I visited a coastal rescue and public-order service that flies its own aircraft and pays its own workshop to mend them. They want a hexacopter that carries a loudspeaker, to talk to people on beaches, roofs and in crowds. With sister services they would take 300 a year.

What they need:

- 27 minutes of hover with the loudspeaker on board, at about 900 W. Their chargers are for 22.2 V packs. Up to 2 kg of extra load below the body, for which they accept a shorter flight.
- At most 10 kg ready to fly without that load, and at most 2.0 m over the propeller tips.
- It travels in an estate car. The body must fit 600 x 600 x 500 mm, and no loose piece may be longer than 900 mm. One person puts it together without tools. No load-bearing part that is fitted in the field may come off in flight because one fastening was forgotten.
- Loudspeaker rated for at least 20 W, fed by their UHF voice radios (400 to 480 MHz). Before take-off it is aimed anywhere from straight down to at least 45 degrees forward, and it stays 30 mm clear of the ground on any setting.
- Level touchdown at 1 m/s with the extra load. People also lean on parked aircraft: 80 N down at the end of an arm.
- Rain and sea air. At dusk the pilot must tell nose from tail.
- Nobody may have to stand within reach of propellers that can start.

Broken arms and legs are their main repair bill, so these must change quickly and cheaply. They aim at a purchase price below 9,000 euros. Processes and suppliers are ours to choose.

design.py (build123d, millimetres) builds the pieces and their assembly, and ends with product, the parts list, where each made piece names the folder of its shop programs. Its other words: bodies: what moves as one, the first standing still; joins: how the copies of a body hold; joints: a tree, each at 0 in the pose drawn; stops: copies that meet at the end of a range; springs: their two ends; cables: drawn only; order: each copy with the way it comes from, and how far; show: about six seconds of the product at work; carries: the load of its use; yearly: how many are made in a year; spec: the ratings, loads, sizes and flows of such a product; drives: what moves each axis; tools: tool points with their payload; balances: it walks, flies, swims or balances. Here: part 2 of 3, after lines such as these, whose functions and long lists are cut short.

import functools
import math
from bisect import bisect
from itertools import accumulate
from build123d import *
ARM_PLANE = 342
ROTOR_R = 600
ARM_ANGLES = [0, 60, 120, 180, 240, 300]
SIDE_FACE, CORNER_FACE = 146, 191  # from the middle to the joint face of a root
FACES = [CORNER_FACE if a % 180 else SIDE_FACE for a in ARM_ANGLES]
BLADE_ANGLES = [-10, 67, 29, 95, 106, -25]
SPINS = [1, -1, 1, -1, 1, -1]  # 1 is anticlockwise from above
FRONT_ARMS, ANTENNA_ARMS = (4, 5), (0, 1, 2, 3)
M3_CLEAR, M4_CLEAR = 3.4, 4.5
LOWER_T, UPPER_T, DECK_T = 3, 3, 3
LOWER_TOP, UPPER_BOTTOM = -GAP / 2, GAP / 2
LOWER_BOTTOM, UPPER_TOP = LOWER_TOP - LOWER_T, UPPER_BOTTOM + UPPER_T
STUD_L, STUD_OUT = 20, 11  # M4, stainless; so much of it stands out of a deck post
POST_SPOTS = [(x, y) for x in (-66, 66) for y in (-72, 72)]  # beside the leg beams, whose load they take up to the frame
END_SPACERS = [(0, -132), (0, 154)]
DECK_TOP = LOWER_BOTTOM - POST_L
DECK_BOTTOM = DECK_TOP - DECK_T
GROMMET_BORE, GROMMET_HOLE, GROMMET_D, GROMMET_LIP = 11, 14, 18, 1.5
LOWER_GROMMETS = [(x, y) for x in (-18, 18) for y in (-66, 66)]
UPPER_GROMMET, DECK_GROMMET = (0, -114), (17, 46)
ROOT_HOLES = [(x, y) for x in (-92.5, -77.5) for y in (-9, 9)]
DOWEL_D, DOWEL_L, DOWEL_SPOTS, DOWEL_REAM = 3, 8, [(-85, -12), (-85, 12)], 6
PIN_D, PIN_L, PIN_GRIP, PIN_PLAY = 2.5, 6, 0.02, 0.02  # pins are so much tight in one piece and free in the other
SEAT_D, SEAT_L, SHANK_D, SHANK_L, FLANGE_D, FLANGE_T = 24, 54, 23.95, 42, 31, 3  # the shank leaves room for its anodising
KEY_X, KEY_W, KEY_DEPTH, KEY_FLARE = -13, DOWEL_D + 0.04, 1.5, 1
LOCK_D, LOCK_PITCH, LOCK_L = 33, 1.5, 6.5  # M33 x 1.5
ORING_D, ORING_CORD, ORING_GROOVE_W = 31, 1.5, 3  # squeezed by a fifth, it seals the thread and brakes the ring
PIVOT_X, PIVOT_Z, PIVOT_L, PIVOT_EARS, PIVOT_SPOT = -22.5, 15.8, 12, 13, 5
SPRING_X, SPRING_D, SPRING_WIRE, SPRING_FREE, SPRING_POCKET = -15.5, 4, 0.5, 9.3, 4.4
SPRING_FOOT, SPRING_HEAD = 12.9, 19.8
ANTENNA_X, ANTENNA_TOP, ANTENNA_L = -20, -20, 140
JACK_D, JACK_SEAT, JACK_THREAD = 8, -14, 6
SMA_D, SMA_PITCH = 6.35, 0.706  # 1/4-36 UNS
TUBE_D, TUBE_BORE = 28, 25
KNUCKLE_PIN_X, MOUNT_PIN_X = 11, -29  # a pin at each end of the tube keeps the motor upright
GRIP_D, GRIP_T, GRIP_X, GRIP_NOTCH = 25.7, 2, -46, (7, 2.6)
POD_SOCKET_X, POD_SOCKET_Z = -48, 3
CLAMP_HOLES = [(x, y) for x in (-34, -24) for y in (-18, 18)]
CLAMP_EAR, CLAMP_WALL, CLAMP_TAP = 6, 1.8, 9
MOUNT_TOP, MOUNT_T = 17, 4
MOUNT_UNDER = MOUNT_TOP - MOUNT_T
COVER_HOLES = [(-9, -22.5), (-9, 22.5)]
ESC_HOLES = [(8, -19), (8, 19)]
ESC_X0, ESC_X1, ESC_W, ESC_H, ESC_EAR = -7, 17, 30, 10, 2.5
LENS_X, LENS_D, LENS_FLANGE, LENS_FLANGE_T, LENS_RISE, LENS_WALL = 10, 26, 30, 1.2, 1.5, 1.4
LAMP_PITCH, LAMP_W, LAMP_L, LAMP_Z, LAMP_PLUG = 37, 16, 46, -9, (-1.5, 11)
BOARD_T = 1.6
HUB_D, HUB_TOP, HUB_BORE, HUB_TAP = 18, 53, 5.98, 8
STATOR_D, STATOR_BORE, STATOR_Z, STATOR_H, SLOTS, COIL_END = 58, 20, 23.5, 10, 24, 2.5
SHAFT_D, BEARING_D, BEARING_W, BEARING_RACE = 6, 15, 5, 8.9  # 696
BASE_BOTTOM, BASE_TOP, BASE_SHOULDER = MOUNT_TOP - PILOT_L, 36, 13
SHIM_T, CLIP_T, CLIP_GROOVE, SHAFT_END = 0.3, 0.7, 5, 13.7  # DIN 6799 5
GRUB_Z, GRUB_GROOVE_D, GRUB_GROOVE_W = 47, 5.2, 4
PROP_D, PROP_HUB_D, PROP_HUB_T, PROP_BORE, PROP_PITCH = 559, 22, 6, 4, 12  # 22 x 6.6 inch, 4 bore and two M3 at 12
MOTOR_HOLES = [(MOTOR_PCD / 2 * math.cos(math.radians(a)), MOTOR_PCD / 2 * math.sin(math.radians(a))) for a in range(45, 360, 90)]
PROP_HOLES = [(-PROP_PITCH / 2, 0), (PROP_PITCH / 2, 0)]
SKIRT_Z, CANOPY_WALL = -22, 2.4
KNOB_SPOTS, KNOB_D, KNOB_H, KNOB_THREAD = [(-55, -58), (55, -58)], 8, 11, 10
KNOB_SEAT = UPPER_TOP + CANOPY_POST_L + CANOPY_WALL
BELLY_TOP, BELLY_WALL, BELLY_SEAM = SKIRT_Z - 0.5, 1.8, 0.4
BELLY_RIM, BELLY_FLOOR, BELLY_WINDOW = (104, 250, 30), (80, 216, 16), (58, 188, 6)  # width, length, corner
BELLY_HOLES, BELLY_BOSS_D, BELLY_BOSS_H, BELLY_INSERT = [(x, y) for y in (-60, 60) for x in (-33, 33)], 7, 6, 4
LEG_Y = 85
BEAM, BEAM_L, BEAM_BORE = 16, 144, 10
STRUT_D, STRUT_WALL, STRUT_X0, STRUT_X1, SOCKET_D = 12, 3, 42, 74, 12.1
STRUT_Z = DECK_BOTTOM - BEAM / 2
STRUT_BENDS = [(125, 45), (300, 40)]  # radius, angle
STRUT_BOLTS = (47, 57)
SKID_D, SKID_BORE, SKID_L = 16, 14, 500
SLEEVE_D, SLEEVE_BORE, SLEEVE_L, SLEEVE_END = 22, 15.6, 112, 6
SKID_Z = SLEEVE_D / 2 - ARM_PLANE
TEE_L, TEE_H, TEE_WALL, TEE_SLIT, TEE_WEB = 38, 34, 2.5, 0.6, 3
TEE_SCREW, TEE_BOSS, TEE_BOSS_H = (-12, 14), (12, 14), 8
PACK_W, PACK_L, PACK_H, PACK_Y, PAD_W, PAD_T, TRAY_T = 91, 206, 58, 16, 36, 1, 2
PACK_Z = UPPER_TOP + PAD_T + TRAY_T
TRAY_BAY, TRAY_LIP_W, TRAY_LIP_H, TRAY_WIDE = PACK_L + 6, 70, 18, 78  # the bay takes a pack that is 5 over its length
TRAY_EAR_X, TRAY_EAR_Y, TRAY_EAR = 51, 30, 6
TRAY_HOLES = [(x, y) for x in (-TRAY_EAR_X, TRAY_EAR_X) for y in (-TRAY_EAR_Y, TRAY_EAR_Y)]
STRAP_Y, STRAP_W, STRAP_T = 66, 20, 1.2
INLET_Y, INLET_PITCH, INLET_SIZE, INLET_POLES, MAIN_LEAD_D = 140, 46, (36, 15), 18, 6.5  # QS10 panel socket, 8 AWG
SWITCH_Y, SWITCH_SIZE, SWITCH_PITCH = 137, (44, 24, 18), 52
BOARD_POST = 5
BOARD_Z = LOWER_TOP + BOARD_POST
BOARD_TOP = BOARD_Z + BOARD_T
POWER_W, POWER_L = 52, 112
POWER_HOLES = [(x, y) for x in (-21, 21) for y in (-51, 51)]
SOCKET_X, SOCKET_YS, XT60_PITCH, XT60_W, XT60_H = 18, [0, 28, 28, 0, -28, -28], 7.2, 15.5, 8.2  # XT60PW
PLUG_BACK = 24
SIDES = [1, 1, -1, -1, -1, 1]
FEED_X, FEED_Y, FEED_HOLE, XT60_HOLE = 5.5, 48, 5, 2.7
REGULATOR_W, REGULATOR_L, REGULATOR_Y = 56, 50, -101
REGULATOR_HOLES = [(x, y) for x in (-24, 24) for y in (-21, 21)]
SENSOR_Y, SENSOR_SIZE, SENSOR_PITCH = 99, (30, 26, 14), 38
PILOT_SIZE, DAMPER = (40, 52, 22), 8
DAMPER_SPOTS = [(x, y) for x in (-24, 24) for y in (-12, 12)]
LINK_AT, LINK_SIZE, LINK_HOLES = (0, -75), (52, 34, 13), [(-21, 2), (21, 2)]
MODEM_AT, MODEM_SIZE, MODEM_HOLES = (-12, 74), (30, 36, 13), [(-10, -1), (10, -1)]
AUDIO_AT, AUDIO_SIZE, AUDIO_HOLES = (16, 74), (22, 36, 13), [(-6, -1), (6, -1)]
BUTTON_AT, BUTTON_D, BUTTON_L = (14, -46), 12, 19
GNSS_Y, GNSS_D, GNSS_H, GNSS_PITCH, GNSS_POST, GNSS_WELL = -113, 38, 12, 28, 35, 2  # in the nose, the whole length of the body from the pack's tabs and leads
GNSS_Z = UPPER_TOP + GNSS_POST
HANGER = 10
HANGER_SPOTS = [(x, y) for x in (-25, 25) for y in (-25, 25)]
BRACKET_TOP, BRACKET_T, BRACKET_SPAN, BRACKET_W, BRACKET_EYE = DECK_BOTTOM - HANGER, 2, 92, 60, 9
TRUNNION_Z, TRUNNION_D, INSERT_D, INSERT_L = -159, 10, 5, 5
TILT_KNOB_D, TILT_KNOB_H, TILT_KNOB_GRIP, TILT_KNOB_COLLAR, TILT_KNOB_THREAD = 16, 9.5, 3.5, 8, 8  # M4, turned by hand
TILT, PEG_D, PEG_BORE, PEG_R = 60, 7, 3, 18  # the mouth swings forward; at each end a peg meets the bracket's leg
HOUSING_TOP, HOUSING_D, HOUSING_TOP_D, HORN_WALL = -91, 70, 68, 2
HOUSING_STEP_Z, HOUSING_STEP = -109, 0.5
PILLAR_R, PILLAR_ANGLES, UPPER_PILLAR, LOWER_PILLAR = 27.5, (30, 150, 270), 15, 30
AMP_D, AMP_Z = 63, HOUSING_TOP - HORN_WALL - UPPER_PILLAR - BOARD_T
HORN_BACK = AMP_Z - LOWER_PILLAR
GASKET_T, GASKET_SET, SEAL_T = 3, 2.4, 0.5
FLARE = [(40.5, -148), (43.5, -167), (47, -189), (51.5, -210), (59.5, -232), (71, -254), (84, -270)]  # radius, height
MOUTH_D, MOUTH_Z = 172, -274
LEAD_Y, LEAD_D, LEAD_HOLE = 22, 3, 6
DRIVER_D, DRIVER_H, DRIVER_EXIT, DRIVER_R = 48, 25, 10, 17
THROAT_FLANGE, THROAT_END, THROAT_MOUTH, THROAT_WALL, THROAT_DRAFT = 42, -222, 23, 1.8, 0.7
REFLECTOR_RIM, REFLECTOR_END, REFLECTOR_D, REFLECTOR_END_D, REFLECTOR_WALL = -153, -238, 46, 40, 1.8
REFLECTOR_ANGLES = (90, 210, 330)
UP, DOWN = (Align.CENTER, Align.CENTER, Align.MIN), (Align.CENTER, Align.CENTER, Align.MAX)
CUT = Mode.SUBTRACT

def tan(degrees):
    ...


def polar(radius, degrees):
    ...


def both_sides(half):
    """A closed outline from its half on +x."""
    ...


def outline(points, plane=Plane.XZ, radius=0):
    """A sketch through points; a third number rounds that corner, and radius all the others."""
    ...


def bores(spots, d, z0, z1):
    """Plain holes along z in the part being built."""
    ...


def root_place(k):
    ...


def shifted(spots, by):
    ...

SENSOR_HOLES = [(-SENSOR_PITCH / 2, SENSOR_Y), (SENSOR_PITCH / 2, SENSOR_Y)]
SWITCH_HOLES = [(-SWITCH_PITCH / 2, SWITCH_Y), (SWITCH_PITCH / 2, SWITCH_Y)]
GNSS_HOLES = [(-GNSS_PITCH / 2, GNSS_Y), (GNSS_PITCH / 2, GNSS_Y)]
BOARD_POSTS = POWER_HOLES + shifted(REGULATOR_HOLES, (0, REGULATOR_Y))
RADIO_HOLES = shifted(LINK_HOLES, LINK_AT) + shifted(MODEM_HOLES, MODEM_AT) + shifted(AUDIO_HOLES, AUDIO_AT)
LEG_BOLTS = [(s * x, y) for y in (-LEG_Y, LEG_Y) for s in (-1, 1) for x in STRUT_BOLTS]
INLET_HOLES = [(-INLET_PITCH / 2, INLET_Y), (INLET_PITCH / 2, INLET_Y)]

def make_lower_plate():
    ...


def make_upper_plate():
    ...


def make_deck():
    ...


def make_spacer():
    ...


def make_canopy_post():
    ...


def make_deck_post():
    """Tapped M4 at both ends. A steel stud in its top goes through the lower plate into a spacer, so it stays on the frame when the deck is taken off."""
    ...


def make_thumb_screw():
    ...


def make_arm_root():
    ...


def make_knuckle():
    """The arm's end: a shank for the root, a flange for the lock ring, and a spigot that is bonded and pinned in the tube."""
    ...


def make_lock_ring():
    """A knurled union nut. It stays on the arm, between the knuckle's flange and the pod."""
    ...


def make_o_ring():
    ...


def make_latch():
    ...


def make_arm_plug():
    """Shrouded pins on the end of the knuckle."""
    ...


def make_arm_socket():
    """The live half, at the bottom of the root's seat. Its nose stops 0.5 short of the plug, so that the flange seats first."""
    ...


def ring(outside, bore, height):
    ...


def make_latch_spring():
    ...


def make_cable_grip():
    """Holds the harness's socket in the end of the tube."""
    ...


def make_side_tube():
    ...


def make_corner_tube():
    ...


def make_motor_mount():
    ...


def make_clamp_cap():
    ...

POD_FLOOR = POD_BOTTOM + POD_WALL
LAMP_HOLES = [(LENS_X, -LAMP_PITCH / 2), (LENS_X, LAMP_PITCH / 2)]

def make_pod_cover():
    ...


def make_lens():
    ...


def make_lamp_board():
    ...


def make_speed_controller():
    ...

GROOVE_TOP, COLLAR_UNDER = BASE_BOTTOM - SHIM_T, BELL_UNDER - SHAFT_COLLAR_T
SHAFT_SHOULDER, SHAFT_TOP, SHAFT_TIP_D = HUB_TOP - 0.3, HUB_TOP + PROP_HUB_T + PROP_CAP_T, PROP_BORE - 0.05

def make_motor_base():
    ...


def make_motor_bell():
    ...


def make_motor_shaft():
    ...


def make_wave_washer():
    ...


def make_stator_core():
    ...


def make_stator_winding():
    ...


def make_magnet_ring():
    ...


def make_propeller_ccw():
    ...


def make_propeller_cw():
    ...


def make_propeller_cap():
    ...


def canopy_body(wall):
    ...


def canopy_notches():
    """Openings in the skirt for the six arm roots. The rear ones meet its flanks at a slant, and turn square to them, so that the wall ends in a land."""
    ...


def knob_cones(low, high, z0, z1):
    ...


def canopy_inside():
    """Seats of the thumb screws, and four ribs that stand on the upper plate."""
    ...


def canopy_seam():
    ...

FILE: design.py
def make_canopy():
    with BuildPart() as room:
        add(canopy_body(CANOPY_WALL))
        add(canopy_inside(), mode=CUT)
        add(knob_cones(5.6, 4.8, KNOB_SEAT - 20, KNOB_SEAT - CANOPY_WALL))
    with BuildPart() as canopy:
        add(canopy_body(0))
        add(knob_cones(7.8, 6.9, KNOB_SEAT - 18, KNOB_SEAT))
        add(knob_cones(4.8, 5.6, KNOB_SEAT, KNOB_SEAT + 20), mode=CUT)
        add(room.part, mode=CUT)
        add(canopy_notches(), mode=CUT)
        bores(KNOB_SPOTS, M4_CLEAR, KNOB_SEAT - CANOPY_WALL, KNOB_SEAT)
        add(canopy_seam(), mode=CUT)
    return canopy.part


def belly_body(wall):
    with BuildPart() as tub:
        for z in (DECK_TOP + wall, BELLY_TOP + bool(wall)):
            w, length, r = (a + (b - a) * (z - DECK_TOP) / (BELLY_TOP - DECK_TOP) for a, b in zip(BELLY_FLOOR, BELLY_RIM))
            with BuildSketch(Plane.XY.offset(z)):
                RectangleRounded(w - 2.1 * wall, length - 2.1 * wall, r - wall)
        loft(ruled=True)
        fillet(tub.edges().group_by(Axis.Z)[0], 3 - wall)
    return tub.part


def make_belly_cover():
    """Half of the belly. Two alike slide on from nose and tail, and come off without the landing gear."""
    holes = BELLY_HOLES[:2]
    with BuildPart() as belly:
        add(belly_body(0))
        add(belly_body(BELLY_WALL), mode=CUT)
        with BuildSketch(Plane.XY.offset(DECK_TOP)):
            RectangleRounded(*BELLY_WINDOW)
        extrude(amount=BELLY_WALL, mode=CUT)
        split(bisect_by=Plane.XZ.offset(BELLY_SEAM / 2))
        with Locations([(x, y, DECK_TOP + BELLY_WALL) for x, y in holes]):
            Cone(BELLY_BOSS_D / 2, BELLY_BOSS_D / 2 - 0.1, BELLY_BOSS_H - BELLY_WALL, align=UP)
        bores(holes, BELLY_INSERT, DECK_TOP, DECK_TOP + BELLY_BOSS_H)
    return belly.part


# ================================================================ landing gear
def strut_knees():
    """Where the bends of a strut begin and end, as x, z and slope."""
    knees = [(STRUT_X1, STRUT_Z, 0)]
    for radius, angle in STRUT_BENDS:
        x, z, slope = knees[-1]
        (c0, s0), (c1, s1) = polar(radius, slope), polar(radius, slope + angle)
        knees.append((x + s1 - s0, z + c1 - c0, slope + angle))
    return knees


KNEE_X, KNEE_Z, STRUT_SLOPE = strut_knees()[-1]
SKID_X = KNEE_X + (KNEE_Z - SKID_Z) / tan(STRUT_SLOPE)
STRUT_FOOT = math.hypot(SKID_X - KNEE_X, KNEE_Z - SKID_Z) - SKID_D / 2 - 0.1


def make_strut():
    knees = strut_knees()
    with BuildPart() as strut:
        with BuildLine(Plane.XZ) as path:
            Line((STRUT_X0, STRUT_Z), knees[0][:2])
            for a, b, (radius, _) in zip(knees, knees[1:], STRUT_BENDS):
                RadiusArc(a[:2], b[:2], radius)
            PolarLine(knees[-1][:2], STRUT_FOOT, -STRUT_SLOPE)
        with BuildSketch(Plane.YZ.offset(STRUT_X0) * Pos(0, STRUT_Z)):
            Circle(STRUT_D / 2)
            Circle(STRUT_D / 2 - STRUT_WALL, mode=CUT)
        sweep(path=path.line)
        bores([(x, 0) for x in STRUT_BOLTS], 4.2, STRUT_Z - STRUT_D, STRUT_Z + STRUT_D)
    return strut.part


def make_leg_beam():
    end, socket = BEAM_L / 2, SOCKET_D / 2
    with BuildPart() as beam:
        Box(BEAM_L, BEAM, BEAM)
        half = [(end, 0), (end, socket + 0.5), (end - 0.5, socket), (STRUT_X0 - 0.5, socket), (STRUT_X0 - 0.5 - (socket - BEAM_BORE / 2) * tan(31), BEAM_BORE / 2)]
        revolve(outline(both_sides(half), Plane.XY), Axis.X, mode=CUT)
        bores([(s * x, 0) for s in (-1, 1) for x in STRUT_BOLTS], 4.2, -BEAM, BEAM)
    return beam.part


def make_skid():
    return ring(SKID_D, SKID_BORE, SKID_L)


def tee_tubes(wall, beyond=0):
    """The skid along x and the strut along y, each with that wall."""
    with BuildPart() as tubes:
        Cylinder(SKID_D / 2 + wall, TEE_L + 2 + beyond, rotation=(0, 90, 0))
        with Locations(Rot(-90, 0, 0)):
            Cylinder(STRUT_D / 2 + wall, TEE_H + 1 + beyond, align=UP)
    return tubes.part


def make_tee_half():
    reach = TEE_BOSS[1] + 6
    with BuildPart() as half:
        add(tee_tubes(TEE_WALL))
        extrude(outline(both_sides([(TEE_L / 2 + 1, 0), (TEE_L / 2 + 1, reach, 6), (STRUT_D / 2, TEE_H - 6)]), Plane.XY), TEE_WEB, dir=(0, 0, 1))
        with Locations(TEE_BOSS):
            Cone(3.2, 2.9, TEE_BOSS_H, align=UP)
        with BuildSketch(Plane.XY.offset(TEE_SLIT / 2)):
            Rectangle(TEE_L, 2 * TEE_H)
        extrude(amount=SKID_D, taper=1.5, mode=Mode.INTERSECT)
        add(tee_tubes(0), mode=CUT)
        bores([TEE_SCREW], 3.2, 0, TEE_WEB)
        bores([TEE_BOSS], 2.45, 0, TEE_BOSS_H)
    return half.part


def make_skid_sleeve():
    r, bore = SLEEVE_D / 2, SLEEVE_BORE / 2
    with BuildPart() as sleeve:
        revolve(outline([(0, 0), (bore, 0), (bore, SLEEVE_END - SLEEVE_L + 1), (bore + 0.6, SLEEVE_END - SLEEVE_L), (r - 1.2, SLEEVE_END - SLEEVE_L),
                         (r, SLEEVE_END - SLEEVE_L + 4), (r, SLEEVE_END, 7), (0, SLEEVE_END)]), Axis.Z)
    return sleeve.part


# ================================================================ loudspeaker
PILLAR_SPOTS = [polar(PILLAR_R, a) for a in PILLAR_ANGLES]
REFLECTOR_SPOTS = [polar(PILLAR_R, a) for a in REFLECTOR_ANGLES]
DRIVER_SPOTS = [polar(DRIVER_R, a) for a in PILLAR_ANGLES]
HORN_UNDER, HOUSING_RIM = HORN_BACK - HORN_WALL, HORN_BACK + GASKET_SET


def bracket_side():
    top, shoulder = BRACKET_TOP + 1, BRACKET_TOP - 16
    with BuildSketch(Plane.YZ) as side:
        with BuildLine():
            Polyline((-BRACKET_EYE, TRUNNION_Z), (-BRACKET_EYE, shoulder - 30), (-BRACKET_W / 2, shoulder), (-BRACKET_W / 2, top),
                     (BRACKET_W / 2, top), (BRACKET_W / 2, shoulder), (BRACKET_EYE, shoulder - 30), (BRACKET_EYE, TRUNNION_Z))
            ThreePointArc((BRACKET_EYE, TRUNNION_Z), (0, TRUNNION_Z - BRACKET_EYE), (-BRACKET_EYE, TRUNNION_Z))
        make_face()
        with Locations((0, TRUNNION_Z)):
            Circle(M4_CLEAR / 2, mode=CUT)
    return side.sketch


def make_horn_bracket():
    inner, outer, low = BRACKET_SPAN / 2, BRACKET_SPAN / 2 + BRACKET_T, TRUNNION_Z - BRACKET_EYE - 1
    half = [(outer, BRACKET_TOP, 2 * BRACKET_T), (outer, low), (inner, low), (inner, BRACKET_TOP - BRACKET_T, BRACKET_T)]
    with BuildPart() as bracket:
        extrude(outline(both_sides(half)), BRACKET_W, both=True)
        extrude(bracket_side(), BRACKET_SPAN, both=True, mode=Mode.INTERSECT)
        bores(HANGER_SPOTS, M3_CLEAR, BRACKET_TOP - BRACKET_T, BRACKET_TOP)
    return bracket.part


def make_trunnion_knob():
    """A knurled head on a collar, which keeps the fingers clear of the bracket and the pegs."""
    r, collar, grip = TILT_KNOB_D / 2, TILT_KNOB_COLLAR / 2, TILT_KNOB_H - TILT_KNOB_GRIP
    with BuildPart() as knob:
        revolve(outline([(0, TILT_KNOB_H), (r - 0.5, TILT_KNOB_H), (r, TILT_KNOB_H - 0.5), (r, grip), (collar, grip), (collar, 0), (2, 0),
                         (2, 0.5 - TILT_KNOB_THREAD), (1.5, -TILT_KNOB_THREAD), (0, -TILT_KNOB_THREAD)]), Axis.Z)
    return knob.part


def horn_body(wall):
    """The bell as a solid; with a wall, the room inside it."""
    flare = []
    for k, (r, z) in enumerate(FLARE):
        (r0, z0), (r1, z1) = FLARE[max(k - 1, 0)], FLARE[min(k + 1, len(FLARE) - 1)]
        run = math.hypot(r1 - r0, z1 - z0)
        flare.append((r - wall * (z0 - z1) / run, z - wall * (r1 - r0) / run))
    back, low, lip = HORN_BACK - wall, MOUTH_Z - bool(wall), MOUTH_D / 2 - 1.2 * wall
    with BuildPart() as horn:
        with BuildSketch(Plane.XZ):
            with BuildLine():
                Polyline((lip, low), (0, low), (0, back), (HOUSING_D / 2 - wall / 4, back))
                TangentArc((HOUSING_D / 2 - wall / 4, back), flare[0], tangent=(1, -0.45))
                Spline(flare)
                Polyline(flare[-1], (lip - 0.2, MOUTH_Z + 2.5 - wall / 2), (lip, low))
            make_face()
        revolve(axis=Axis.Z)
    return horn.part


def trunnions(d, x0, x1, draft=0):
    with BuildPart() as part:
        with Locations([Rot(0, 0, a) * Pos(x0, 0, TRUNNION_Z) * Rot(0, 90, 0) for a in (0, 180)]):
            if draft:
                Cone(d / 2 + (x1 - x0) * tan(draft), d / 2, x1 - x0, align=UP)
            else:
                Cylinder(d / 2, x1 - x0, align=UP)
    return part.part


def tilt_pegs():
    """On each side, one peg lies on the back of the bracket's leg with the mouth down, and one meets its front at full tilt."""
    lean, x0, x1 = math.degrees(math.asin((BRACKET_EYE + PEG_D / 2 + 0.1) / PEG_R)), HOUSING_D / 2 - 3, BRACKET_SPAN / 2 + BRACKET_T
    spots = [polar(PEG_R, 90 - a) for a in (lean, -lean - TILT)]
    with BuildPart() as pegs:
        with Locations([Pos(s * x0, y, TRUNNION_Z + z) * Rot(0, 90 * s, 0) for s in (1, -1) for y, z in spots]):
            Cone(PEG_D / 2 + (x1 - x0) * tan(1), PEG_D / 2, x1 - x0, align=UP)
            Cone(PEG_BORE / 2 - (x1 - x0) * tan(1), PEG_BORE / 2, x1 - x0, align=UP, mode=CUT)
    return pegs.part


def make_horn_bell():
    spigot, top = HOUSING_D / 2 - HORN_WALL - 0.2, HOUSING_RIM + 2.5
    with BuildPart() as bell:
        add(horn_body(0))
        add(trunnions(TRUNNION_D, HOUSING_D / 2, BRACKET_SPAN / 2, 1.5))
        add(tilt_pegs())
        add(horn_body(HORN_WALL), mode=CUT)
        add(trunnions(INSERT_D, HOUSING_D / 2, BRACKET_SPAN / 2), mode=CUT)
        revolve(outline([(spigot, HORN_BACK), (spigot - 0.1, top - 0.6), (spigot - 0.5, top), (spigot - 1.3, top), (spigot - 1.4, HORN_BACK)]), Axis.Z)
        bores(PILLAR_SPOTS + REFLECTOR_SPOTS + DRIVER_SPOTS, M3_CLEAR, HORN_UNDER, HORN_BACK)
        bores([(0, 0)], DRIVER_EXIT, HORN_UNDER, HORN_BACK)
    return bell.part


def housing_body(wall):
    low = HOUSING_RIM - bool(wall)
    with BuildPart() as cup:
        revolve(outline([(0, low), (HOUSING_D / 2 - wall, low), (HOUSING_TOP_D / 2 - wall, HOUSING_TOP - wall, 3 - wall), (0, HOUSING_TOP - wall)]), Axis.Z)
    return cup.part


def make_horn_housing():
    step, top = HOUSING_D / 2 - (HOUSING_D - HOUSING_TOP_D) / 2 * (HOUSING_STEP_Z - HOUSING_RIM) / (HOUSING_TOP - HOUSING_RIM), HOUSING_TOP_D / 2 - HOUSING_STEP
    with BuildPart() as housing:
        revolve(outline([(0, HOUSING_RIM), (HOUSING_D / 2, HOUSING_RIM), (step, HOUSING_STEP_Z), (step - HOUSING_STEP, HOUSING_STEP_Z), (top, HOUSING_TOP, 2.5), (0, HOUSING_TOP)]), Axis.Z)
        add(housing_body(HORN_WALL), mode=CUT)
        bores(PILLAR_SPOTS, M3_CLEAR, HOUSING_TOP - HORN_WALL, HOUSING_TOP)
        bores([(0, LEAD_Y)], LEAD_HOLE, HOUSING_TOP - HORN_WALL, HOUSING_TOP)
    return housing.part


def make_horn_gasket():
    return ring(HOUSING_D + 0.6, HOUSING_D - 2 * HORN_WALL - 0.3, GASKET_T)


def flange_under(x):
    """The underside of the throat's flange, which has draft toward both sides."""
    return HORN_UNDER - HORN_WALL + max(x, 0) * tan(THROAT_DRAFT)


def make_throat_tube():
    neck, mouth, rim, under = DRIVER_EXIT / 2, THROAT_MOUTH / 2, THROAT_FLANGE / 2, flange_under(0)
    with BuildPart() as throat:
        extrude(outline([(-rim, HORN_UNDER), (-rim, flange_under(rim)), (0, under), (rim, flange_under(rim)), (rim, HORN_UNDER)]), THROAT_FLANGE, both=True)
        with Locations((0, 0, HORN_UNDER)):
            Cylinder(rim, 2 * HORN_WALL, align=DOWN, mode=Mode.INTERSECT)
        revolve(outline([(0, HORN_UNDER), (neck + 2 * THROAT_WALL, HORN_UNDER), (neck + 2 * THROAT_WALL, under + 0.4), (neck + THROAT_WALL + 0.2, under - 1, 2),
                         (mouth + THROAT_WALL, THROAT_END), (0, THROAT_END)]), Axis.Z)
        revolve(outline([(0, HORN_UNDER), (neck, HORN_UNDER), (mouth, THROAT_END), (0, THROAT_END)]), Axis.Z, mode=CUT)
        bores(DRIVER_SPOTS, M3_CLEAR, under, HORN_UNDER)
    return throat.part


def reflector_body(wall):
    """A cup whose floor rises to a cone, which turns the sound back."""
    top, floor = REFLECTOR_RIM + bool(wall), REFLECTOR_END + wall
    with BuildPart() as cup:
        revolve(outline([(0, top), (REFLECTOR_D / 2 - wall, top), (REFLECTOR_END_D / 2 - wall, floor, 7 - wall), (9 + wall / 3, floor, 6 - wall), (0, floor + 6 + wall / 4)]), Axis.Z)
    return cup.part


def make_reflector():
    with BuildPart() as leg:
        with Locations((PILLAR_R, 0, REFLECTOR_RIM)):
            Cone(3.1, 2.9, HORN_UNDER - REFLECTOR_RIM, align=UP)
            Cone(2.9, 3.1, 2, align=DOWN)
        loft([outline([(REFLECTOR_END_D / 2 - 1, -t), (x, -t), (x, t), (REFLECTOR_END_D / 2 - 1, t)], Plane.XY.offset(z))
              for z, t, x in ((REFLECTOR_RIM, 0.9, PILLAR_R + 2), (REFLECTOR_RIM - 24, 0.6, REFLECTOR_D / 2))], ruled=True)
    with BuildPart() as cap:
        add(reflector_body(0))
        with Locations([Rot(0, 0, a) for a in REFLECTOR_ANGLES]):
            add(leg.part)
        add(reflector_body(REFLECTOR_WALL), mode=CUT)
        with Locations([(x, y, HORN_UNDER) for x, y in REFLECTOR_SPOTS]):
            Cone(1.1, 1.2, 10, align=DOWN, mode=CUT)
    return cap.part


def make_amplifier_board():
    with BuildPart() as board:
        Cylinder(AMP_D / 2, BOARD_T, align=UP)
        bores(PILLAR_SPOTS, 3.2, 0, BOARD_T)
    return board.part


def make_horn_driver():
    with BuildPart() as driver:
        revolve(outline([(0, 7), (DRIVER_EXIT / 2 - 1, 7), (DRIVER_EXIT / 2, 0), (DRIVER_D / 2, 0), (DRIVER_D / 2, 11), (19, 13), (19, DRIVER_H, 2), (0, DRIVER_H)]), Axis.Z)
        bores(DRIVER_SPOTS, 3, 0, 8)
    return driver.part


# ================================================================ boards, battery and bought electronics
def slab(width, length, height, corner, holes=(), hole_d=M3_CLEAR):
    with BuildPart() as part:
        with BuildSketch():
            RectangleRounded(width, length, corner)
        extrude(amount=height)
        if holes:
            bores(holes, hole_d, 0, height)
    return part.part


def make_power_board():
    with BuildPart() as board:
        add(slab(POWER_W, POWER_L, BOARD_T, 3, POWER_HOLES, 3.2))
        bores([(-FEED_X, FEED_Y), (FEED_X, FEED_Y)], FEED_HOLE, 0, BOARD_T)
        bores([(side * SOCKET_X, y + s * XT60_PITCH / 2) for side, y in zip(SIDES, SOCKET_YS) for s in (-1, 1)], XT60_HOLE, 0, BOARD_T)
    return board.part


def make_regulator_board():
    return slab(REGULATOR_W, REGULATOR_L, BOARD_T, 3, REGULATOR_HOLES, 3.2)


def make_battery_pad():
    return slab(PACK_W - 5, PAD_W, PAD_T, 4)


def tray_plan(y0, y1):
    """The tray's floor with its four ears, from y0 to y1; its ends narrow to the lips."""
    side, lip, ear = PACK_W / 2 - 1, TRAY_LIP_W / 2, TRAY_EAR_X + TRAY_EAR
    ears = [p for y in (-TRAY_EAR_Y, TRAY_EAR_Y) for p in ((side, y - TRAY_EAR, 1), (ear, y - TRAY_EAR, 4), (ear, y + TRAY_EAR, 4), (side, y + TRAY_EAR, 1))]
    with BuildSketch() as floor:
        add(outline(both_sides([(lip, y0), (lip, -TRAY_WIDE, 1), (side, -TRAY_WIDE, 4), *ears, (side, TRAY_WIDE, 4), (lip, TRAY_WIDE, 1), (lip, y1)]), Plane.XY))
        with Locations(TRAY_HOLES):
            Circle(M3_CLEAR / 2, mode=CUT)
    return floor.sketch


def make_battery_tray():
    """A lip at each end stops the pack lengthwise."""
    inner, outer = TRAY_BAY / 2, TRAY_BAY / 2 + TRAY_T
    half = [(outer, 0, 2 * TRAY_T), (outer, TRAY_LIP_H), (inner, TRAY_LIP_H), (inner, TRAY_T, TRAY_T)]
    with BuildPart() as tray:
        extrude(outline(both_sides(half), Plane.YZ * Pos(PACK_Y, 0)), PACK_W, both=True)
        extrude(tray_plan(PACK_Y - outer, PACK_Y + outer), TRAY_LIP_H, dir=(0, 0, 1), mode=Mode.INTERSECT)
    return tray.part


def make_battery():
    with BuildPart() as pack:
        Box(PACK_W, PACK_L, PACK_H, align=UP)
        fillet(pack.edges(), 5)
    return pack.part


def make_strap():
    low, high = UPPER_BOTTOM, PACK_Z + PACK_H
    with BuildPart() as strap:
        for out, mode in ((STRAP_T, Mode.ADD), (0, CUT)):
            x = PACK_W / 2 + out
            loop = [(-x, low - out, out + 0.2), (x, low - out, out + 0.2), (x, high + out, out + 5), (-x, high + out, out + 5)]
            extrude(outline(loop), STRAP_W / 2, both=True, mode=mode)
    return strap.part


def make_battery_socket():
    width, length = INLET_SIZE
    with BuildPart() as socket:
        add(slab(INLET_PITCH + 10, length + 3, 2.5, 4, shifted(INLET_HOLES, (0, -INLET_Y))))
        with Locations((0, 0, -8)):
            add(slab(width, length, 24, 2))
        with Locations((0, 0, 3)):
            add(slab(width - 2.4, length - 2.4, 13, 1), mode=CUT)
    return socket.part


def make_battery_plug():
    width, length = INLET_SIZE
    with BuildPart() as plug:
        add(slab(width - 2.36, length - 2.36, 13, 1))
        with Locations((0, 0, 13)):
            add(slab(width, length, 16, 2))
    return plug.part


def make_power_socket():
    with BuildPart() as socket:
        with Locations((3, 0, XT60_H / 2)):
            Box(10, XT60_W, XT60_H)
        with Locations((11.7, 0, XT60_H / 2)):
            Box(7.4, XT60_W - 2, XT60_H - 2)
    return socket.part


def make_power_plug():
    with BuildPart() as plug:
        with Locations((PLUG_BACK / 2 + 4, 0, XT60_H / 2)):
            Box(PLUG_BACK - 8, XT60_W, XT60_H)
        chamfer(plug.edges().filter_by(Axis.X).group_by(Axis.Y)[0], 0.8)
        with Locations((11.7, 0, XT60_H / 2)):
            Box(7.4, XT60_W - 2.04, XT60_H - 2.04, mode=CUT)
    return plug.part


def eared(size, pitch):
    """A small case with an ear at each side."""
    with BuildPart() as case:
        add(slab(*size, 2))
        add(slab(pitch + 8, 10, 2.5, 3, [(-pitch / 2, 0), (pitch / 2, 0)]))
    return case.part


def make_current_sensor():
    return eared(SENSOR_SIZE, SENSOR_PITCH)


def make_drive_switch():
    return eared(SWITCH_SIZE, SWITCH_PITCH)


def make_flight_controller():
    with BuildPart() as unit:
        add(slab(*PILOT_SIZE, 4))
        chamfer(unit.edges().group_by(Axis.Z)[-1], 1.5)
        add(slab(56, 34, 2, 4, DAMPER_SPOTS))
    return unit.part


def make_control_receiver():
    return slab(*LINK_SIZE, 3, LINK_HOLES)


def make_telemetry_modem():
    return slab(*MODEM_SIZE, 3, MODEM_HOLES)


def make_audio_receiver():
    return slab(*AUDIO_SIZE, 3, AUDIO_HOLES)


def make_satellite_receiver():
    holes = shifted(GNSS_HOLES, (0, -GNSS_Y))
    with BuildPart() as unit:
        Cylinder(GNSS_D / 2, GNSS_H, align=UP)
        chamfer(unit.edges().group_by(Axis.Z)[-1], 1.5)
        bores(holes, M3_CLEAR, 0, GNSS_H)
        bores(holes, 6.2, GNSS_H - GNSS_WELL, GNSS_H)
    return unit.part


def make_antenna():
    with BuildPart() as whip:
        revolve(outline([(0, -JACK_THREAD), (SMA_D / 2, -JACK_THREAD), (SMA_D / 2, 0), (4.5, 0), (4.5, -9), (3.5, -11), (3.2, -55), (2.4, 9 - ANTENNA_L), (3.2, 8 - ANTENNA_L),
                         (3.2, -ANTENNA_L, 2.5), (0, -ANTENNA_L)]), Axis.Z)
    return whip.part


def make_antenna_jack():
    r, top = JACK_D / 2 - 0.05, JACK_SEAT - ANTENNA_TOP
    with BuildPart() as jack:
        revolve(outline([(0, top), (r, top), (r, 0), (SMA_D / 2, 0), (SMA_D / 2, 0.5 - JACK_THREAD), (0, 0.5 - JACK_THREAD)]), Axis.Z)
    return jack.part


def make_arming_button():
    r = BUTTON_D / 2
    with BuildPart() as switch:
        revolve(outline([(0, -3.5), (4, -3.5, 1), (4, -1.5), (r + 0.5, -1.5), (r + 1, 0), (r, 0), (r, 10), (r - 1.5, 10), (r - 1.5, BUTTON_L), (0, BUTTON_L)]), Axis.Z)
    return switch.part


def make_button_nut():
    with BuildPart() as nut:
        add(hexagon(14, 2.5))
        bores([(0, 0)], BUTTON_D, 0, 2.5)
    return nut.part


# ================================================================ standard parts
HEADS = {("ISO4762", 3): (5.5, 3, 2.5), ("ISO4762", 4): (7, 4, 3), ("ISO7380", 3): (5.7, 1.65, 2), ("ISO7380", 4): (7.6, 2.2, 2.5),
         ("ISO10642", 3): (6.72, 1.86, 2), ("ISO4026", 3): (3, 0, 1.5), ("TAPPING", 2.2): (4.2, 1.8, 1.2), ("TAPPING", 2.9): (5.5, 2.4, 1.6)}  # across, high, key


@functools.cache
def make_screw(kind, d, length):
    across, high, key = HEADS[kind, d]
    r, rim = d / 2, across / 2
    head = {"ISO4762": [(r, 0), (rim, 0), (rim, 0.9 * high), (0.9 * rim, high), (0, high)],
            "ISO7380": [(r, 0), (rim, 0), (rim, 0.15 * high), (0.8 * rim, 0.62 * high), (0.45 * rim, high), (0, high)],
            "TAPPING": [(r, 0), (rim, 0), (rim, 0.55 * high), (0.66 * rim, high), (0, high)],
            "ISO10642": [(r, -high), (rim, 0), (0, 0)], "ISO4026": [(r, 0), (0, 0)]}[kind]
    tip = [(0.1 * d, -length), (r, 0.8 * d - length)] if kind == "TAPPING" else [(0.38 * d, -length), (r, 0.12 * d - length)]
    with BuildPart() as screw:
        revolve(outline([(0, -length), *tip, *head]), Axis.Z)
        with BuildSketch(Plane.XY.offset(head[-1][1])):
            RegularPolygon(key / 2, 6, major_radius=False)
        extrude(amount=-0.6 * key, mode=CUT)
    return screw.part


def make_stud(d, length):
    with BuildPart() as stud:
        Cylinder(d / 2, length, align=DOWN)
        chamfer(stud.edges().sort_by(Axis.Z)[0], 0.12 * d)
    return stud.part


def hexagon(flats, height):
    with BuildPart() as part:
        with BuildSketch():
            RegularPolygon(flats / 2, 6, major_radius=False)
        extrude(amount=height)
    return part.part


def make_lock_nut(d):
    flats, high, collar = {3: (5.5, 2.4, 4), 4: (7, 3.2, 5)}[d]  # ISO 10511
    with BuildPart() as nut:
        add(hexagon(flats, high))
        Cylinder(0.47 * flats, collar, align=UP)
        bores([(0, 0)], d, 0, collar)
    return nut.part


def make_e_clip(groove, outside, thick):
    with BuildPart() as clip:
        add(ring(outside, groove, thick))
        extrude(outline([(0, -0.42 * groove), (outside, -0.42 * groove), (outside, 0.42 * groove), (0, 0.42 * groove)], Plane.XY), thick, dir=(0, 0, 1), mode=CUT)
    return clip.part


def make_insert(d, outside, length):
    with BuildPart() as insert:
        Cylinder(outside / 2, length, align=DOWN)
        bores([(0, 0)], d, -length, 0)
    return insert.part


def make_dowel(d, length):
    with BuildPart() as dowel:
        Cylinder(d / 2, length, align=UP)
        chamfer(dowel.edges().filter_by(GeomType.CIRCLE), d / 10)
    return dowel.part


def make_standoff(length, stud):
    with BuildPart() as post:
        add(hexagon(5, length))
        bores([(0, 0)], 3, length - 8, length)
        if stud:
            Cylinder(1.5, stud, align=DOWN)
        else:
            bores([(0, 0)], 3, 0, 8)
    return post.part


def make_rubber_mount(size):
    with BuildPart() as mount:
        Cylinder(size / 2, size, align=UP)
        Cylinder(1.5, 6, align=DOWN)
        bores([(0, 0)], 3, size - 4, size)
    return mount.part


def make_grommet(plate, bore_d=GROMMET_BORE, hole_d=GROMMET_HOLE, rim_d=GROMMET_D, lip=GROMMET_LIP):
    bore, hole, rim = bore_d / 2, hole_d / 2, rim_d / 2
    with BuildPart() as grommet:
        revolve(outline([(bore, -lip), (rim - lip / 2, -lip), (rim, 0), (hole, 0), (hole, plate), (rim, plate), (rim - lip / 2, plate + lip), (bore, plate + lip)]), Axis.Z)
    return grommet.part


# ================================================================ places
ARMS = range(6)
HUB = Pos(0, 0, ARM_PLANE)
FLIP, ALONG_X, ALONG_Y = Rot(180, 0, 0), Rot(0, 90, 0), Rot(-90, 0, 0)
RAYS = [HUB * Rot(0, 0, a) for a in ARM_ANGLES]
ROOTS = [HUB * root_place(k) for k in ARMS]
PODS = [ray * Pos(ROTOR_R, 0, 0) for ray in RAYS]
ROTORS = [pod * Rot(0, 0, blade - arm) for pod, blade, arm in zip(PODS, BLADE_ANGLES, ARM_ANGLES)]
LEGS = [HUB * Pos(0, y, 0) * Rot(0, 0, a) for a in (0, 180) for y in (-LEG_Y, LEG_Y)]
TEES = [leg * Pos(SKID_X, 0, SKID_Z) * Rot(0, STRUT_SLOPE - 90, 0) * Location(Plane.YZ) for leg in LEGS]
TEE_HALVES = [tee * Rot(0, a, 0) for tee in TEES for a in (0, 180)]
SKIDS = [HUB * Pos(x, 0, SKID_Z) for x in (SKID_X, -SKID_X)]

SOCKETS = [HUB * Pos(side * SOCKET_X, y, BOARD_TOP) * Rot(0, 0, 90 - 90 * side) for side, y in zip(SIDES, SOCKET_YS)]
TRUNNIONS = [HUB * Rot(0, 0, a) * Pos(BRACKET_SPAN / 2, 0, TRUNNION_Z) * ALONG_X for a in (0, 180)]
POD_SOCKETS = [pod * Pos(POD_SOCKET_X, 0, POD_SOCKET_Z - XT60_H / 2) for pod in PODS]
PILOT_Z = DECK_TOP + DAMPER


def at(places, spots, z, turn=Location()):
    """A place at each spot, at height z, in each of the given frames."""
    return [place * Pos(x, y, z) * turn for place in places for x, y in spots]


SPACER_SPOTS = POST_SPOTS + END_SPACERS

if __name__ == "__main__":
    cap_screw, button_screw = functools.partial(make_screw, "ISO4762"), functools.partial(make_screw, "ISO7380")
    root, knuckle, lock_ring, latch, spring = make_arm_root(), make_knuckle(), make_lock_ring(), make_latch(), make_latch_spring()
    o_ring, arm_plug, arm_socket, jack, belly = make_o_ring(), make_arm_plug(), make_arm_socket(), make_antenna_jack(), make_belly_cover()
    dowel, tube_pin, latch_pin = make_dowel(DOWEL_D, DOWEL_L), make_dowel(PIN_D, PIN_L), make_dowel(PIN_D, PIVOT_L)
    side_tube, corner_tube, mount, clamp = make_side_tube(), make_corner_tube(), make_motor_mount(), make_clamp_cap()
    cover, lens, lamp, controller = make_pod_cover(), make_lens(), make_lamp_board(), make_speed_controller()
    base, bell, shaft, core, winding, magnets = make_motor_base(), make_motor_bell(), make_motor_shaft(), make_stator_core(), make_stator_winding(), make_magnet_ring()
    ccw, cw, prop_cap = make_propeller_ccw(), make_propeller_cw(), make_propeller_cap()
    inner_ring, outer_ring = ring(BEARING_RACE, SHAFT_D, BEARING_W), ring(BEARING_D, BEARING_RACE + 0.5, BEARING_W)
    shim, shaft_clip, wave_washer = ring(9, SHAFT_D + 0.1, SHIM_T), make_e_clip(CLIP_GROOVE, 11, CLIP_T), make_wave_washer()
    spacer, deck_post, canopy_post, thumb_screw = make_spacer(), make_deck_post(), make_canopy_post(), make_thumb_screw()
    strut, beam, skid, tee, sleeve = make_strut(), make_leg_beam(), make_skid(), make_tee_half(), make_skid_sleeve()
    antenna, pad, strap, socket, plug = make_antenna(), make_battery_pad(), make_strap(), make_power_socket(), make_power_plug()
    grommet, board_post, damper, hanger = make_grommet(LOWER_T), ring(6, 3.2, BOARD_POST), make_rubber_mount(DAMPER), make_rubber_mount(HANGER)
    lower_pillar, upper_pillar, lock_nut = make_standoff(LOWER_PILLAR, 0), make_standoff(UPPER_PILLAR, 6), make_lock_nut(4)
    insert, washer, grip = make_insert(4, INSERT_D, INSERT_L), ring(9, 4.3, 0.8), make_cable_grip()
    belly_insert, gnss_post = make_insert(3, BELLY_INSERT, BELLY_INSERT), make_standoff(GNSS_POST, 6)
    bearing_places = [pod * Pos(0, 0, z) for pod in PODS for z in (BASE_BOTTOM, BASE_TOP - BEARING_W)]
    lamp_place, lens_place = Pos(LENS_X, 0, LAMP_Z + BOARD_T) * FLIP, Pos(LENS_X, 0, POD_FLOOR)

    assembly = Compound(children=[
        HUB * Pos(0, 0, LOWER_BOTTOM) * make_lower_plate(),  # Lower plate-1
        HUB * Pos(0, 0, UPPER_BOTTOM) * make_upper_plate(),  # Upper plate-1
        HUB * Pos(0, 0, DECK_BOTTOM) * make_deck(),  # Deck-1
        *[p * spacer for p in at([HUB], SPACER_SPOTS, LOWER_TOP)],  # Spacer
        *[p * button_screw(4, 10) for p in at([HUB], SPACER_SPOTS, UPPER_TOP) + at([HUB], END_SPACERS, LOWER_BOTTOM, FLIP) + at([HUB], KNOB_SPOTS, UPPER_BOTTOM, FLIP)],  # Spacer screw
        *[p * deck_post for p in at([HUB], POST_SPOTS, DECK_TOP)],  # Deck post
        *[p * make_stud(4, STUD_L) for p in at([HUB], POST_SPOTS, LOWER_BOTTOM + STUD_OUT - STUD_L, FLIP)],  # Post stud
        *[p * cap_screw(4, 12) for p in at([HUB], POST_SPOTS, DECK_BOTTOM, FLIP)],  # Deck screw
        *[p * canopy_post for p in at([HUB], KNOB_SPOTS, UPPER_TOP)],  # Canopy post
        *[p * thumb_screw for p in at([HUB], KNOB_SPOTS, KNOB_SEAT)],  # Thumb screw
        HUB * make_canopy(),  # Canopy-1
        *[HUB * Rot(0, 0, a) * belly for a in (0, 180)],  # Belly cover
        *[p * belly_insert for p in at([HUB], BELLY_HOLES, DECK_TOP, FLIP)],  # Belly insert
        *[p * button_screw(3, 8) for p in at([HUB], BELLY_HOLES, DECK_BOTTOM, FLIP)],  # Belly screw
        *[p * grommet for p in at([HUB], LOWER_GROMMETS, LOWER_BOTTOM) + at([HUB], [DECK_GROMMET], DECK_BOTTOM) + at([HUB], [UPPER_GROMMET], UPPER_BOTTOM)],  # Grommet

        *[p * root for p in ROOTS],  # Arm root
        *[p * button_screw(3, 8) for p in at(ROOTS, ROOT_HOLES, LOWER_BOTTOM, FLIP)],  # Root screw
        *[p * make_screw("ISO10642", 3, 8) for p in at(ROOTS, ROOT_HOLES, UPPER_TOP)],  # Upper root screw
        *[p * dowel for p in at(ROOTS, DOWEL_SPOTS, LOWER_BOTTOM)],  # Root dowel
        *[p * Pos(KEY_X, 0, KEY_DEPTH - 0.2 - SEAT_D / 2) * FLIP * dowel for p in ROOTS],  # Key pin
        *[p * latch for p in ROOTS],  # Latch
        *[p * Pos(PIVOT_X, -PIVOT_L / 2, PIVOT_Z) * ALONG_Y * latch_pin for p in ROOTS],  # Latch pin
        *[p * Pos(SPRING_X, 0, SPRING_FOOT) * spring for p in ROOTS],  # Latch spring
        *[p * Pos(-LOCK_L - ORING_CORD / 2, 0, 0) * ALONG_X * o_ring for p in ROOTS],  # Ring seal
        *[p * arm_socket for p in ROOTS],  # Arm socket
        *[ROOTS[k] * Pos(ANTENNA_X, 0, ANTENNA_TOP) * jack for k in ANTENNA_ARMS],  # Antenna jack
        *[ROOTS[k] * Pos(ANTENNA_X, 0, ANTENNA_TOP) * antenna for k in ANTENNA_ARMS],  # Antenna

        *[p * knuckle for p in ROOTS],  # Knuckle
        *[p * arm_plug for p in ROOTS],  # Arm plug
        *[p * lock_ring for p in ROOTS],  # Lock ring
        *[ROOTS[k] * Pos(FLANGE_T, 0, 0) * ALONG_X * side_tube for k in ARMS if FACES[k] == SIDE_FACE],  # Side tube
        *[ROOTS[k] * Pos(FLANGE_T, 0, 0) * ALONG_X * corner_tube for k in ARMS if FACES[k] == CORNER_FACE],  # Corner tube
        *[p * tube_pin for k in ARMS for p in (ROOTS[k] * Pos(KNUCKLE_PIN_X, 0, -TUBE_D / 2), PODS[k] * Pos(MOUNT_PIN_X, 0, MOUNT_TOP - PIN_L))],  # Tube pin
        *[p * Pos(GRIP_X, 0, 0) * ALONG_X * grip for p in PODS],  # Cable grip
        *[p * socket for p in POD_SOCKETS],  # Pod socket
        *[p * plug for p in POD_SOCKETS],  # Controller plug

        *[p * mount for p in PODS],  # Motor mount
        *[p * clamp for p in PODS],  # Clamp cap
        *[p * cap_screw(3, 14) for p in at(PODS, CLAMP_HOLES, -CLAMP_EAR, FLIP)],  # Clamp screw
        *[p * make_screw("ISO10642", 3, 8) for p in at(PODS, MOTOR_HOLES, MOUNT_UNDER, FLIP)],  # Motor screw
        *[p * controller for p in PODS],  # Speed controller
        *[p * cap_screw(3, 6) for p in at(PODS, ESC_HOLES, MOUNT_UNDER - ESC_EAR, FLIP)],  # Controller screw
        *[p * cover for p in PODS],  # Pod cover
        *[p * cap_screw(3, 6) for p in at(PODS, COVER_HOLES, MOUNT_UNDER - 2, FLIP)],  # Cover screw
        *[PODS[k] * lens_place * lens for k in ARMS if k not in FRONT_ARMS],  # Green lens
        *[PODS[k] * lens_place * lens for k in FRONT_ARMS],  # Red lens
        *[PODS[k] * lamp_place * lamp for k in ARMS if k not in FRONT_ARMS],  # Green lamp board
        *[PODS[k] * lamp_place * lamp for k in FRONT_ARMS],  # Red lamp board
        *[p * make_screw("TAPPING", 2.2, 6.5) for p in at(PODS, LAMP_HOLES, LAMP_Z + BOARD_T)],  # Lamp screw

        *[p * base for p in PODS],  # Motor base
        *[p * Pos(0, 0, STATOR_Z) * core for p in PODS],  # Stator core
        *[p * Pos(0, 0, STATOR_Z) * winding for p in PODS],  # Stator winding
        *[p * outer_ring for p in bearing_places],  # Bearing outer ring
        *[p * inner_ring for p in bearing_places],  # Bearing inner ring
        *[p * shaft for p in ROTORS],  # Motor shaft
        *[p * Pos(0, 0, BASE_TOP) * wave_washer for p in ROTORS],  # Wave washer
        *[p * Pos(0, 0, GROOVE_TOP) * shim for p in ROTORS],  # Shaft shim
        *[p * Pos(0, 0, GROOVE_TOP - CLIP_T) * shaft_clip for p in PODS],  # Shaft clip
        *[p * bell for p in ROTORS],  # Motor bell
        *[p * magnets for p in ROTORS],  # Magnet ring
        *[p * Pos(0, GRUB_GROOVE_D / 2 + 6, GRUB_Z) * ALONG_Y * make_screw("ISO4026", 3, 6) for p in ROTORS],  # Grub screw
        *[ROTORS[k] * Pos(0, 0, HUB_TOP) * ccw for k in ARMS if SPINS[k] > 0],  # Propeller CCW
        *[ROTORS[k] * Pos(0, 0, HUB_TOP) * cw for k in ARMS if SPINS[k] < 0],  # Propeller CW
        *[p * Pos(0, 0, HUB_TOP + PROP_HUB_T) * prop_cap for p in ROTORS],  # Propeller cap
        *[p * button_screw(3, 14) for p in at(ROTORS, PROP_HOLES, SHAFT_TOP)],  # Propeller screw

        *[HUB * Pos(0, y, STRUT_Z) * beam for y in (-LEG_Y, LEG_Y)],  # Leg beam
        *[p * strut for p in LEGS],  # Strut
        *[p * button_screw(4, 25) for p in at([HUB], LEG_BOLTS, DECK_BOTTOM - BEAM, FLIP)],  # Leg bolt
        *[p * lock_nut for p in at([HUB], LEG_BOLTS, DECK_TOP)],  # Leg nut
        *[p * Pos(0, -SKID_L / 2, 0) * ALONG_Y * skid for p in SKIDS],  # Skid
        *[p * tee for p in TEE_HALVES],  # Tee half
        *[p * make_screw("TAPPING", 2.9, 9.5) for p in at(TEE_HALVES, [TEE_SCREW], TEE_WEB)],  # Tee screw
        *[p * Rot(0, 0, a) * Pos(0, SKID_L / 2, 0) * ALONG_Y * sleeve for p in SKIDS for a in (0, 180)],  # Skid sleeve

        HUB * Pos(0, PACK_Y, PACK_Z) * make_battery(),  # Battery-1
        *[HUB * Pos(0, y, PACK_Z - PAD_T) * pad for y in (PAD_W / 2 - TRAY_WIDE, TRAY_WIDE - PAD_W / 2)],  # Battery pad
        HUB * Pos(0, 0, UPPER_TOP) * make_battery_tray(),  # Battery tray-1
        *[p * button_screw(3, 5) for p in at([HUB], TRAY_HOLES, UPPER_TOP + TRAY_T)],  # Tray screw
        *[HUB * Pos(0, y, 0) * strap for y in (-STRAP_Y, STRAP_Y)],  # Battery strap
        HUB * Pos(0, INLET_Y, UPPER_TOP) * make_battery_socket(),  # Battery socket-1
        HUB * Pos(0, INLET_Y, UPPER_TOP + 3) * make_battery_plug(),  # Battery plug-1
        HUB * Pos(0, SENSOR_Y, LOWER_TOP) * make_current_sensor(),  # Current sensor-1
        HUB * Pos(0, SWITCH_Y, LOWER_TOP) * make_drive_switch(),  # Drive switch-1
        *[p * button_screw(3, 6) for p in at([HUB], SENSOR_HOLES + SWITCH_HOLES, LOWER_TOP + 2.5)],  # Sensor screw
        *[p * button_screw(3, 12) for p in at([HUB], INLET_HOLES, UPPER_TOP + 2.5)],  # Socket screw
        *[p * Rot(0, 0, 90) * make_lock_nut(3) for p in at([HUB], INLET_HOLES, UPPER_BOTTOM, FLIP)],  # Socket nut
        *[p * button_screw(3, 5) for p in at([HUB], DAMPER_SPOTS, PILOT_Z + 2)],  # Case screw
        HUB * Pos(0, 0, BOARD_Z) * make_power_board(),  # Power board-1
        HUB * Pos(0, REGULATOR_Y, BOARD_Z) * make_regulator_board(),  # Regulator board-1
        *[p * board_post for p in at([HUB], BOARD_POSTS, LOWER_TOP)],  # Board post
        *[p * button_screw(3, 10) for p in at([HUB], BOARD_POSTS, BOARD_TOP)],  # Board screw
        *[p * socket for p in SOCKETS],  # Power socket
        *[p * plug for p in SOCKETS],  # Power plug
        HUB * Pos(0, 0, PILOT_Z) * make_flight_controller(),  # Flight controller-1
        *[p * damper for p in at([HUB], DAMPER_SPOTS, DECK_TOP)],  # Damper
        HUB * Pos(*LINK_AT, DECK_TOP) * make_control_receiver(),  # Control receiver-1
        HUB * Pos(*MODEM_AT, DECK_TOP) * make_telemetry_modem(),  # Telemetry modem-1
        HUB * Pos(*AUDIO_AT, DECK_TOP) * make_audio_receiver(),  # Audio receiver-1
        *[p * button_screw(3, 16) for p in at([HUB], RADIO_HOLES, DECK_TOP + LINK_SIZE[2]) + at([HUB], GNSS_HOLES, GNSS_Z + GNSS_H - GNSS_WELL)],  # Radio screw
        HUB * Pos(*BUTTON_AT, DECK_BOTTOM) * make_arming_button(),  # Arming button-1
        HUB * Pos(*BUTTON_AT, DECK_TOP) * make_button_nut(),  # Button nut-1
        HUB * Pos(0, GNSS_Y, GNSS_Z) * make_satellite_receiver(),  # Satellite receiver-1
        *[p * gnss_post for p in at([HUB], GNSS_HOLES, UPPER_TOP)],  # Receiver post

        *[p * hanger for p in at([HUB], HANGER_SPOTS, DECK_BOTTOM, FLIP)],  # Horn mount
        HUB * make_horn_bracket(),  # Horn bracket-1
        *[p * button_screw(3, 5) for p in at([HUB], HANGER_SPOTS, BRACKET_TOP - BRACKET_T, FLIP)],  # Bracket screw
        HUB * make_horn_bell(),  # Horn bell-1
        HUB * make_horn_housing(),  # Horn housing-1
        HUB * Pos(0, 0, HORN_BACK) * make_horn_gasket(),  # Horn gasket-1
        HUB * make_throat_tube(),  # Throat tube-1
        HUB * make_reflector(),  # Reflector-1
        *[p * make_screw("TAPPING", 2.9, 9.5) for p in at([HUB], REFLECTOR_SPOTS, HORN_BACK)],  # Boss screw
        HUB * Pos(0, 0, HORN_BACK) * make_horn_driver(),  # Horn driver-1
        *[HUB * Pos(x, y, flange_under(abs(x) - 2)) * FLIP * button_screw(3, 10) for x, y in DRIVER_SPOTS],  # Driver screw
        HUB * Pos(0, 0, AMP_Z) * make_amplifier_board(),  # Amplifier board-1
        *[p * lower_pillar for p in at([HUB], PILLAR_SPOTS, HORN_BACK)],  # Lower standoff
        *[p * upper_pillar for p in at([HUB], PILLAR_SPOTS, AMP_Z + BOARD_T)],  # Upper standoff
        *[p * button_screw(3, 8) for p in at([HUB], PILLAR_SPOTS, HORN_UNDER, FLIP) + at([HUB], PILLAR_SPOTS, HOUSING_TOP + SEAL_T)],  # Housing screw
        *[p * ring(7, 3.2, SEAL_T) for p in at([HUB], PILLAR_SPOTS, HOUSING_TOP)],  # Sealing washer
        HUB * Pos(0, LEAD_Y, HOUSING_TOP - HORN_WALL) * make_grommet(HORN_WALL, LEAD_D, LEAD_HOLE, LEAD_HOLE + 2.4, 1),  # Lead grommet-1
        *[p * insert for p in TRUNNIONS],  # Trunnion insert
        *[p * Pos(0, 0, BRACKET_T) * washer for p in TRUNNIONS],  # Trunnion washer
        *[p * Pos(0, 0, BRACKET_T + 0.8) * ring(9, 4.3, 0.5) for p in TRUNNIONS],  # Trunnion spring washer
        *[p * Pos(0, 0, BRACKET_T + 1.3) * make_trunnion_knob() for p in TRUNNIONS],  # Trunnion knob
    ])


# ================================================================ product
def copies(name, first, last=None):
    return [f"{name}-{n}" for n in range(first, (last or first) + 1)]


def of(k, name, each=1):
    """The copies of a piece that belong to arm, leg or other group k."""
    return copies(name, k * each + 1, (k + 1) * each)


def variant(k, names, test):
    """The copy on arm k of a piece that comes in two kinds."""
    return f"{names[test(k)]}-{sum(test(j) == test(k) for j in range(k + 1))}"


def point(place, x=0, y=0, z=0):
    return [round(v, 3) for v in (place * Pos(x, y, z)).position]


def heading(place, x, y, z):
    return [round(v, 5) for v in (place * Pos(x, y, z)).position - place.position]


def put(names, way=None, travel=30, **more):
    step = {"put": [names] if isinstance(names, str) else names, **more}
    return {**step, "from": list(way), "travel": travel} if way else step


def made(name, material, finish, **more):
    return {name: {"folder": name.lower().replace(" ", "_"), "material": material, "finish": finish, **more}}


def bought(name, what, finish=None, grams=None, **more):
    return {name: {"bought": what, **({"finish": finish} if finish else {}), **({"grams": grams} if grams else {}), **more}}


def thread(male, d, pitch, z0, z1, x=0, y=0):
    return {"male": male, "d": d, "pitch": pitch, "from": [x, y, z0], "to": [x, y, z1]}


def run(body_name, corners, d):
    """Points and headings of a cable through corners, bent at three diameters and a little more."""
    corners = [Vector(*c) for c in corners]
    stations = [(corners[0], (corners[1] - corners[0]).normalized())]
    for a, b, c in zip(corners, corners[1:], corners[2:]):
        u, v = (b - a).normalized(), (c - b).normalized()
        reach = 3.15 * d * tan(u.get_angle(v) / 2)
        stations += [(b - u * reach, u), (b + v * reach, v)]
    stations.append((corners[-1], (corners[-1] - corners[-2]).normalized()))
    kept = [s for s, after in zip(stations, stations[1:]) if (after[0] - s[0]).dot(s[1]) > 0.8] + stations[-1:]
    kept[0] = stations[0]
    return [[body_name, [round(v, 2) for v in p], [round(v, 4) for v in way]] for p, way in kept]


def cable(d, colour, *legs):
    return {"d": d, "finish": f"{colour} rubber", "through": [station for body_name, corners in legs for station in run(body_name, corners, d)]}


def hub_cable(d, colour, *corners):
    return cable(d, colour, ("frame", [point(HUB, *c) for c in corners]))


PLUG_TOP = BOARD_TOP + 7
XT60_Z = BOARD_TOP + XT60_H / 2
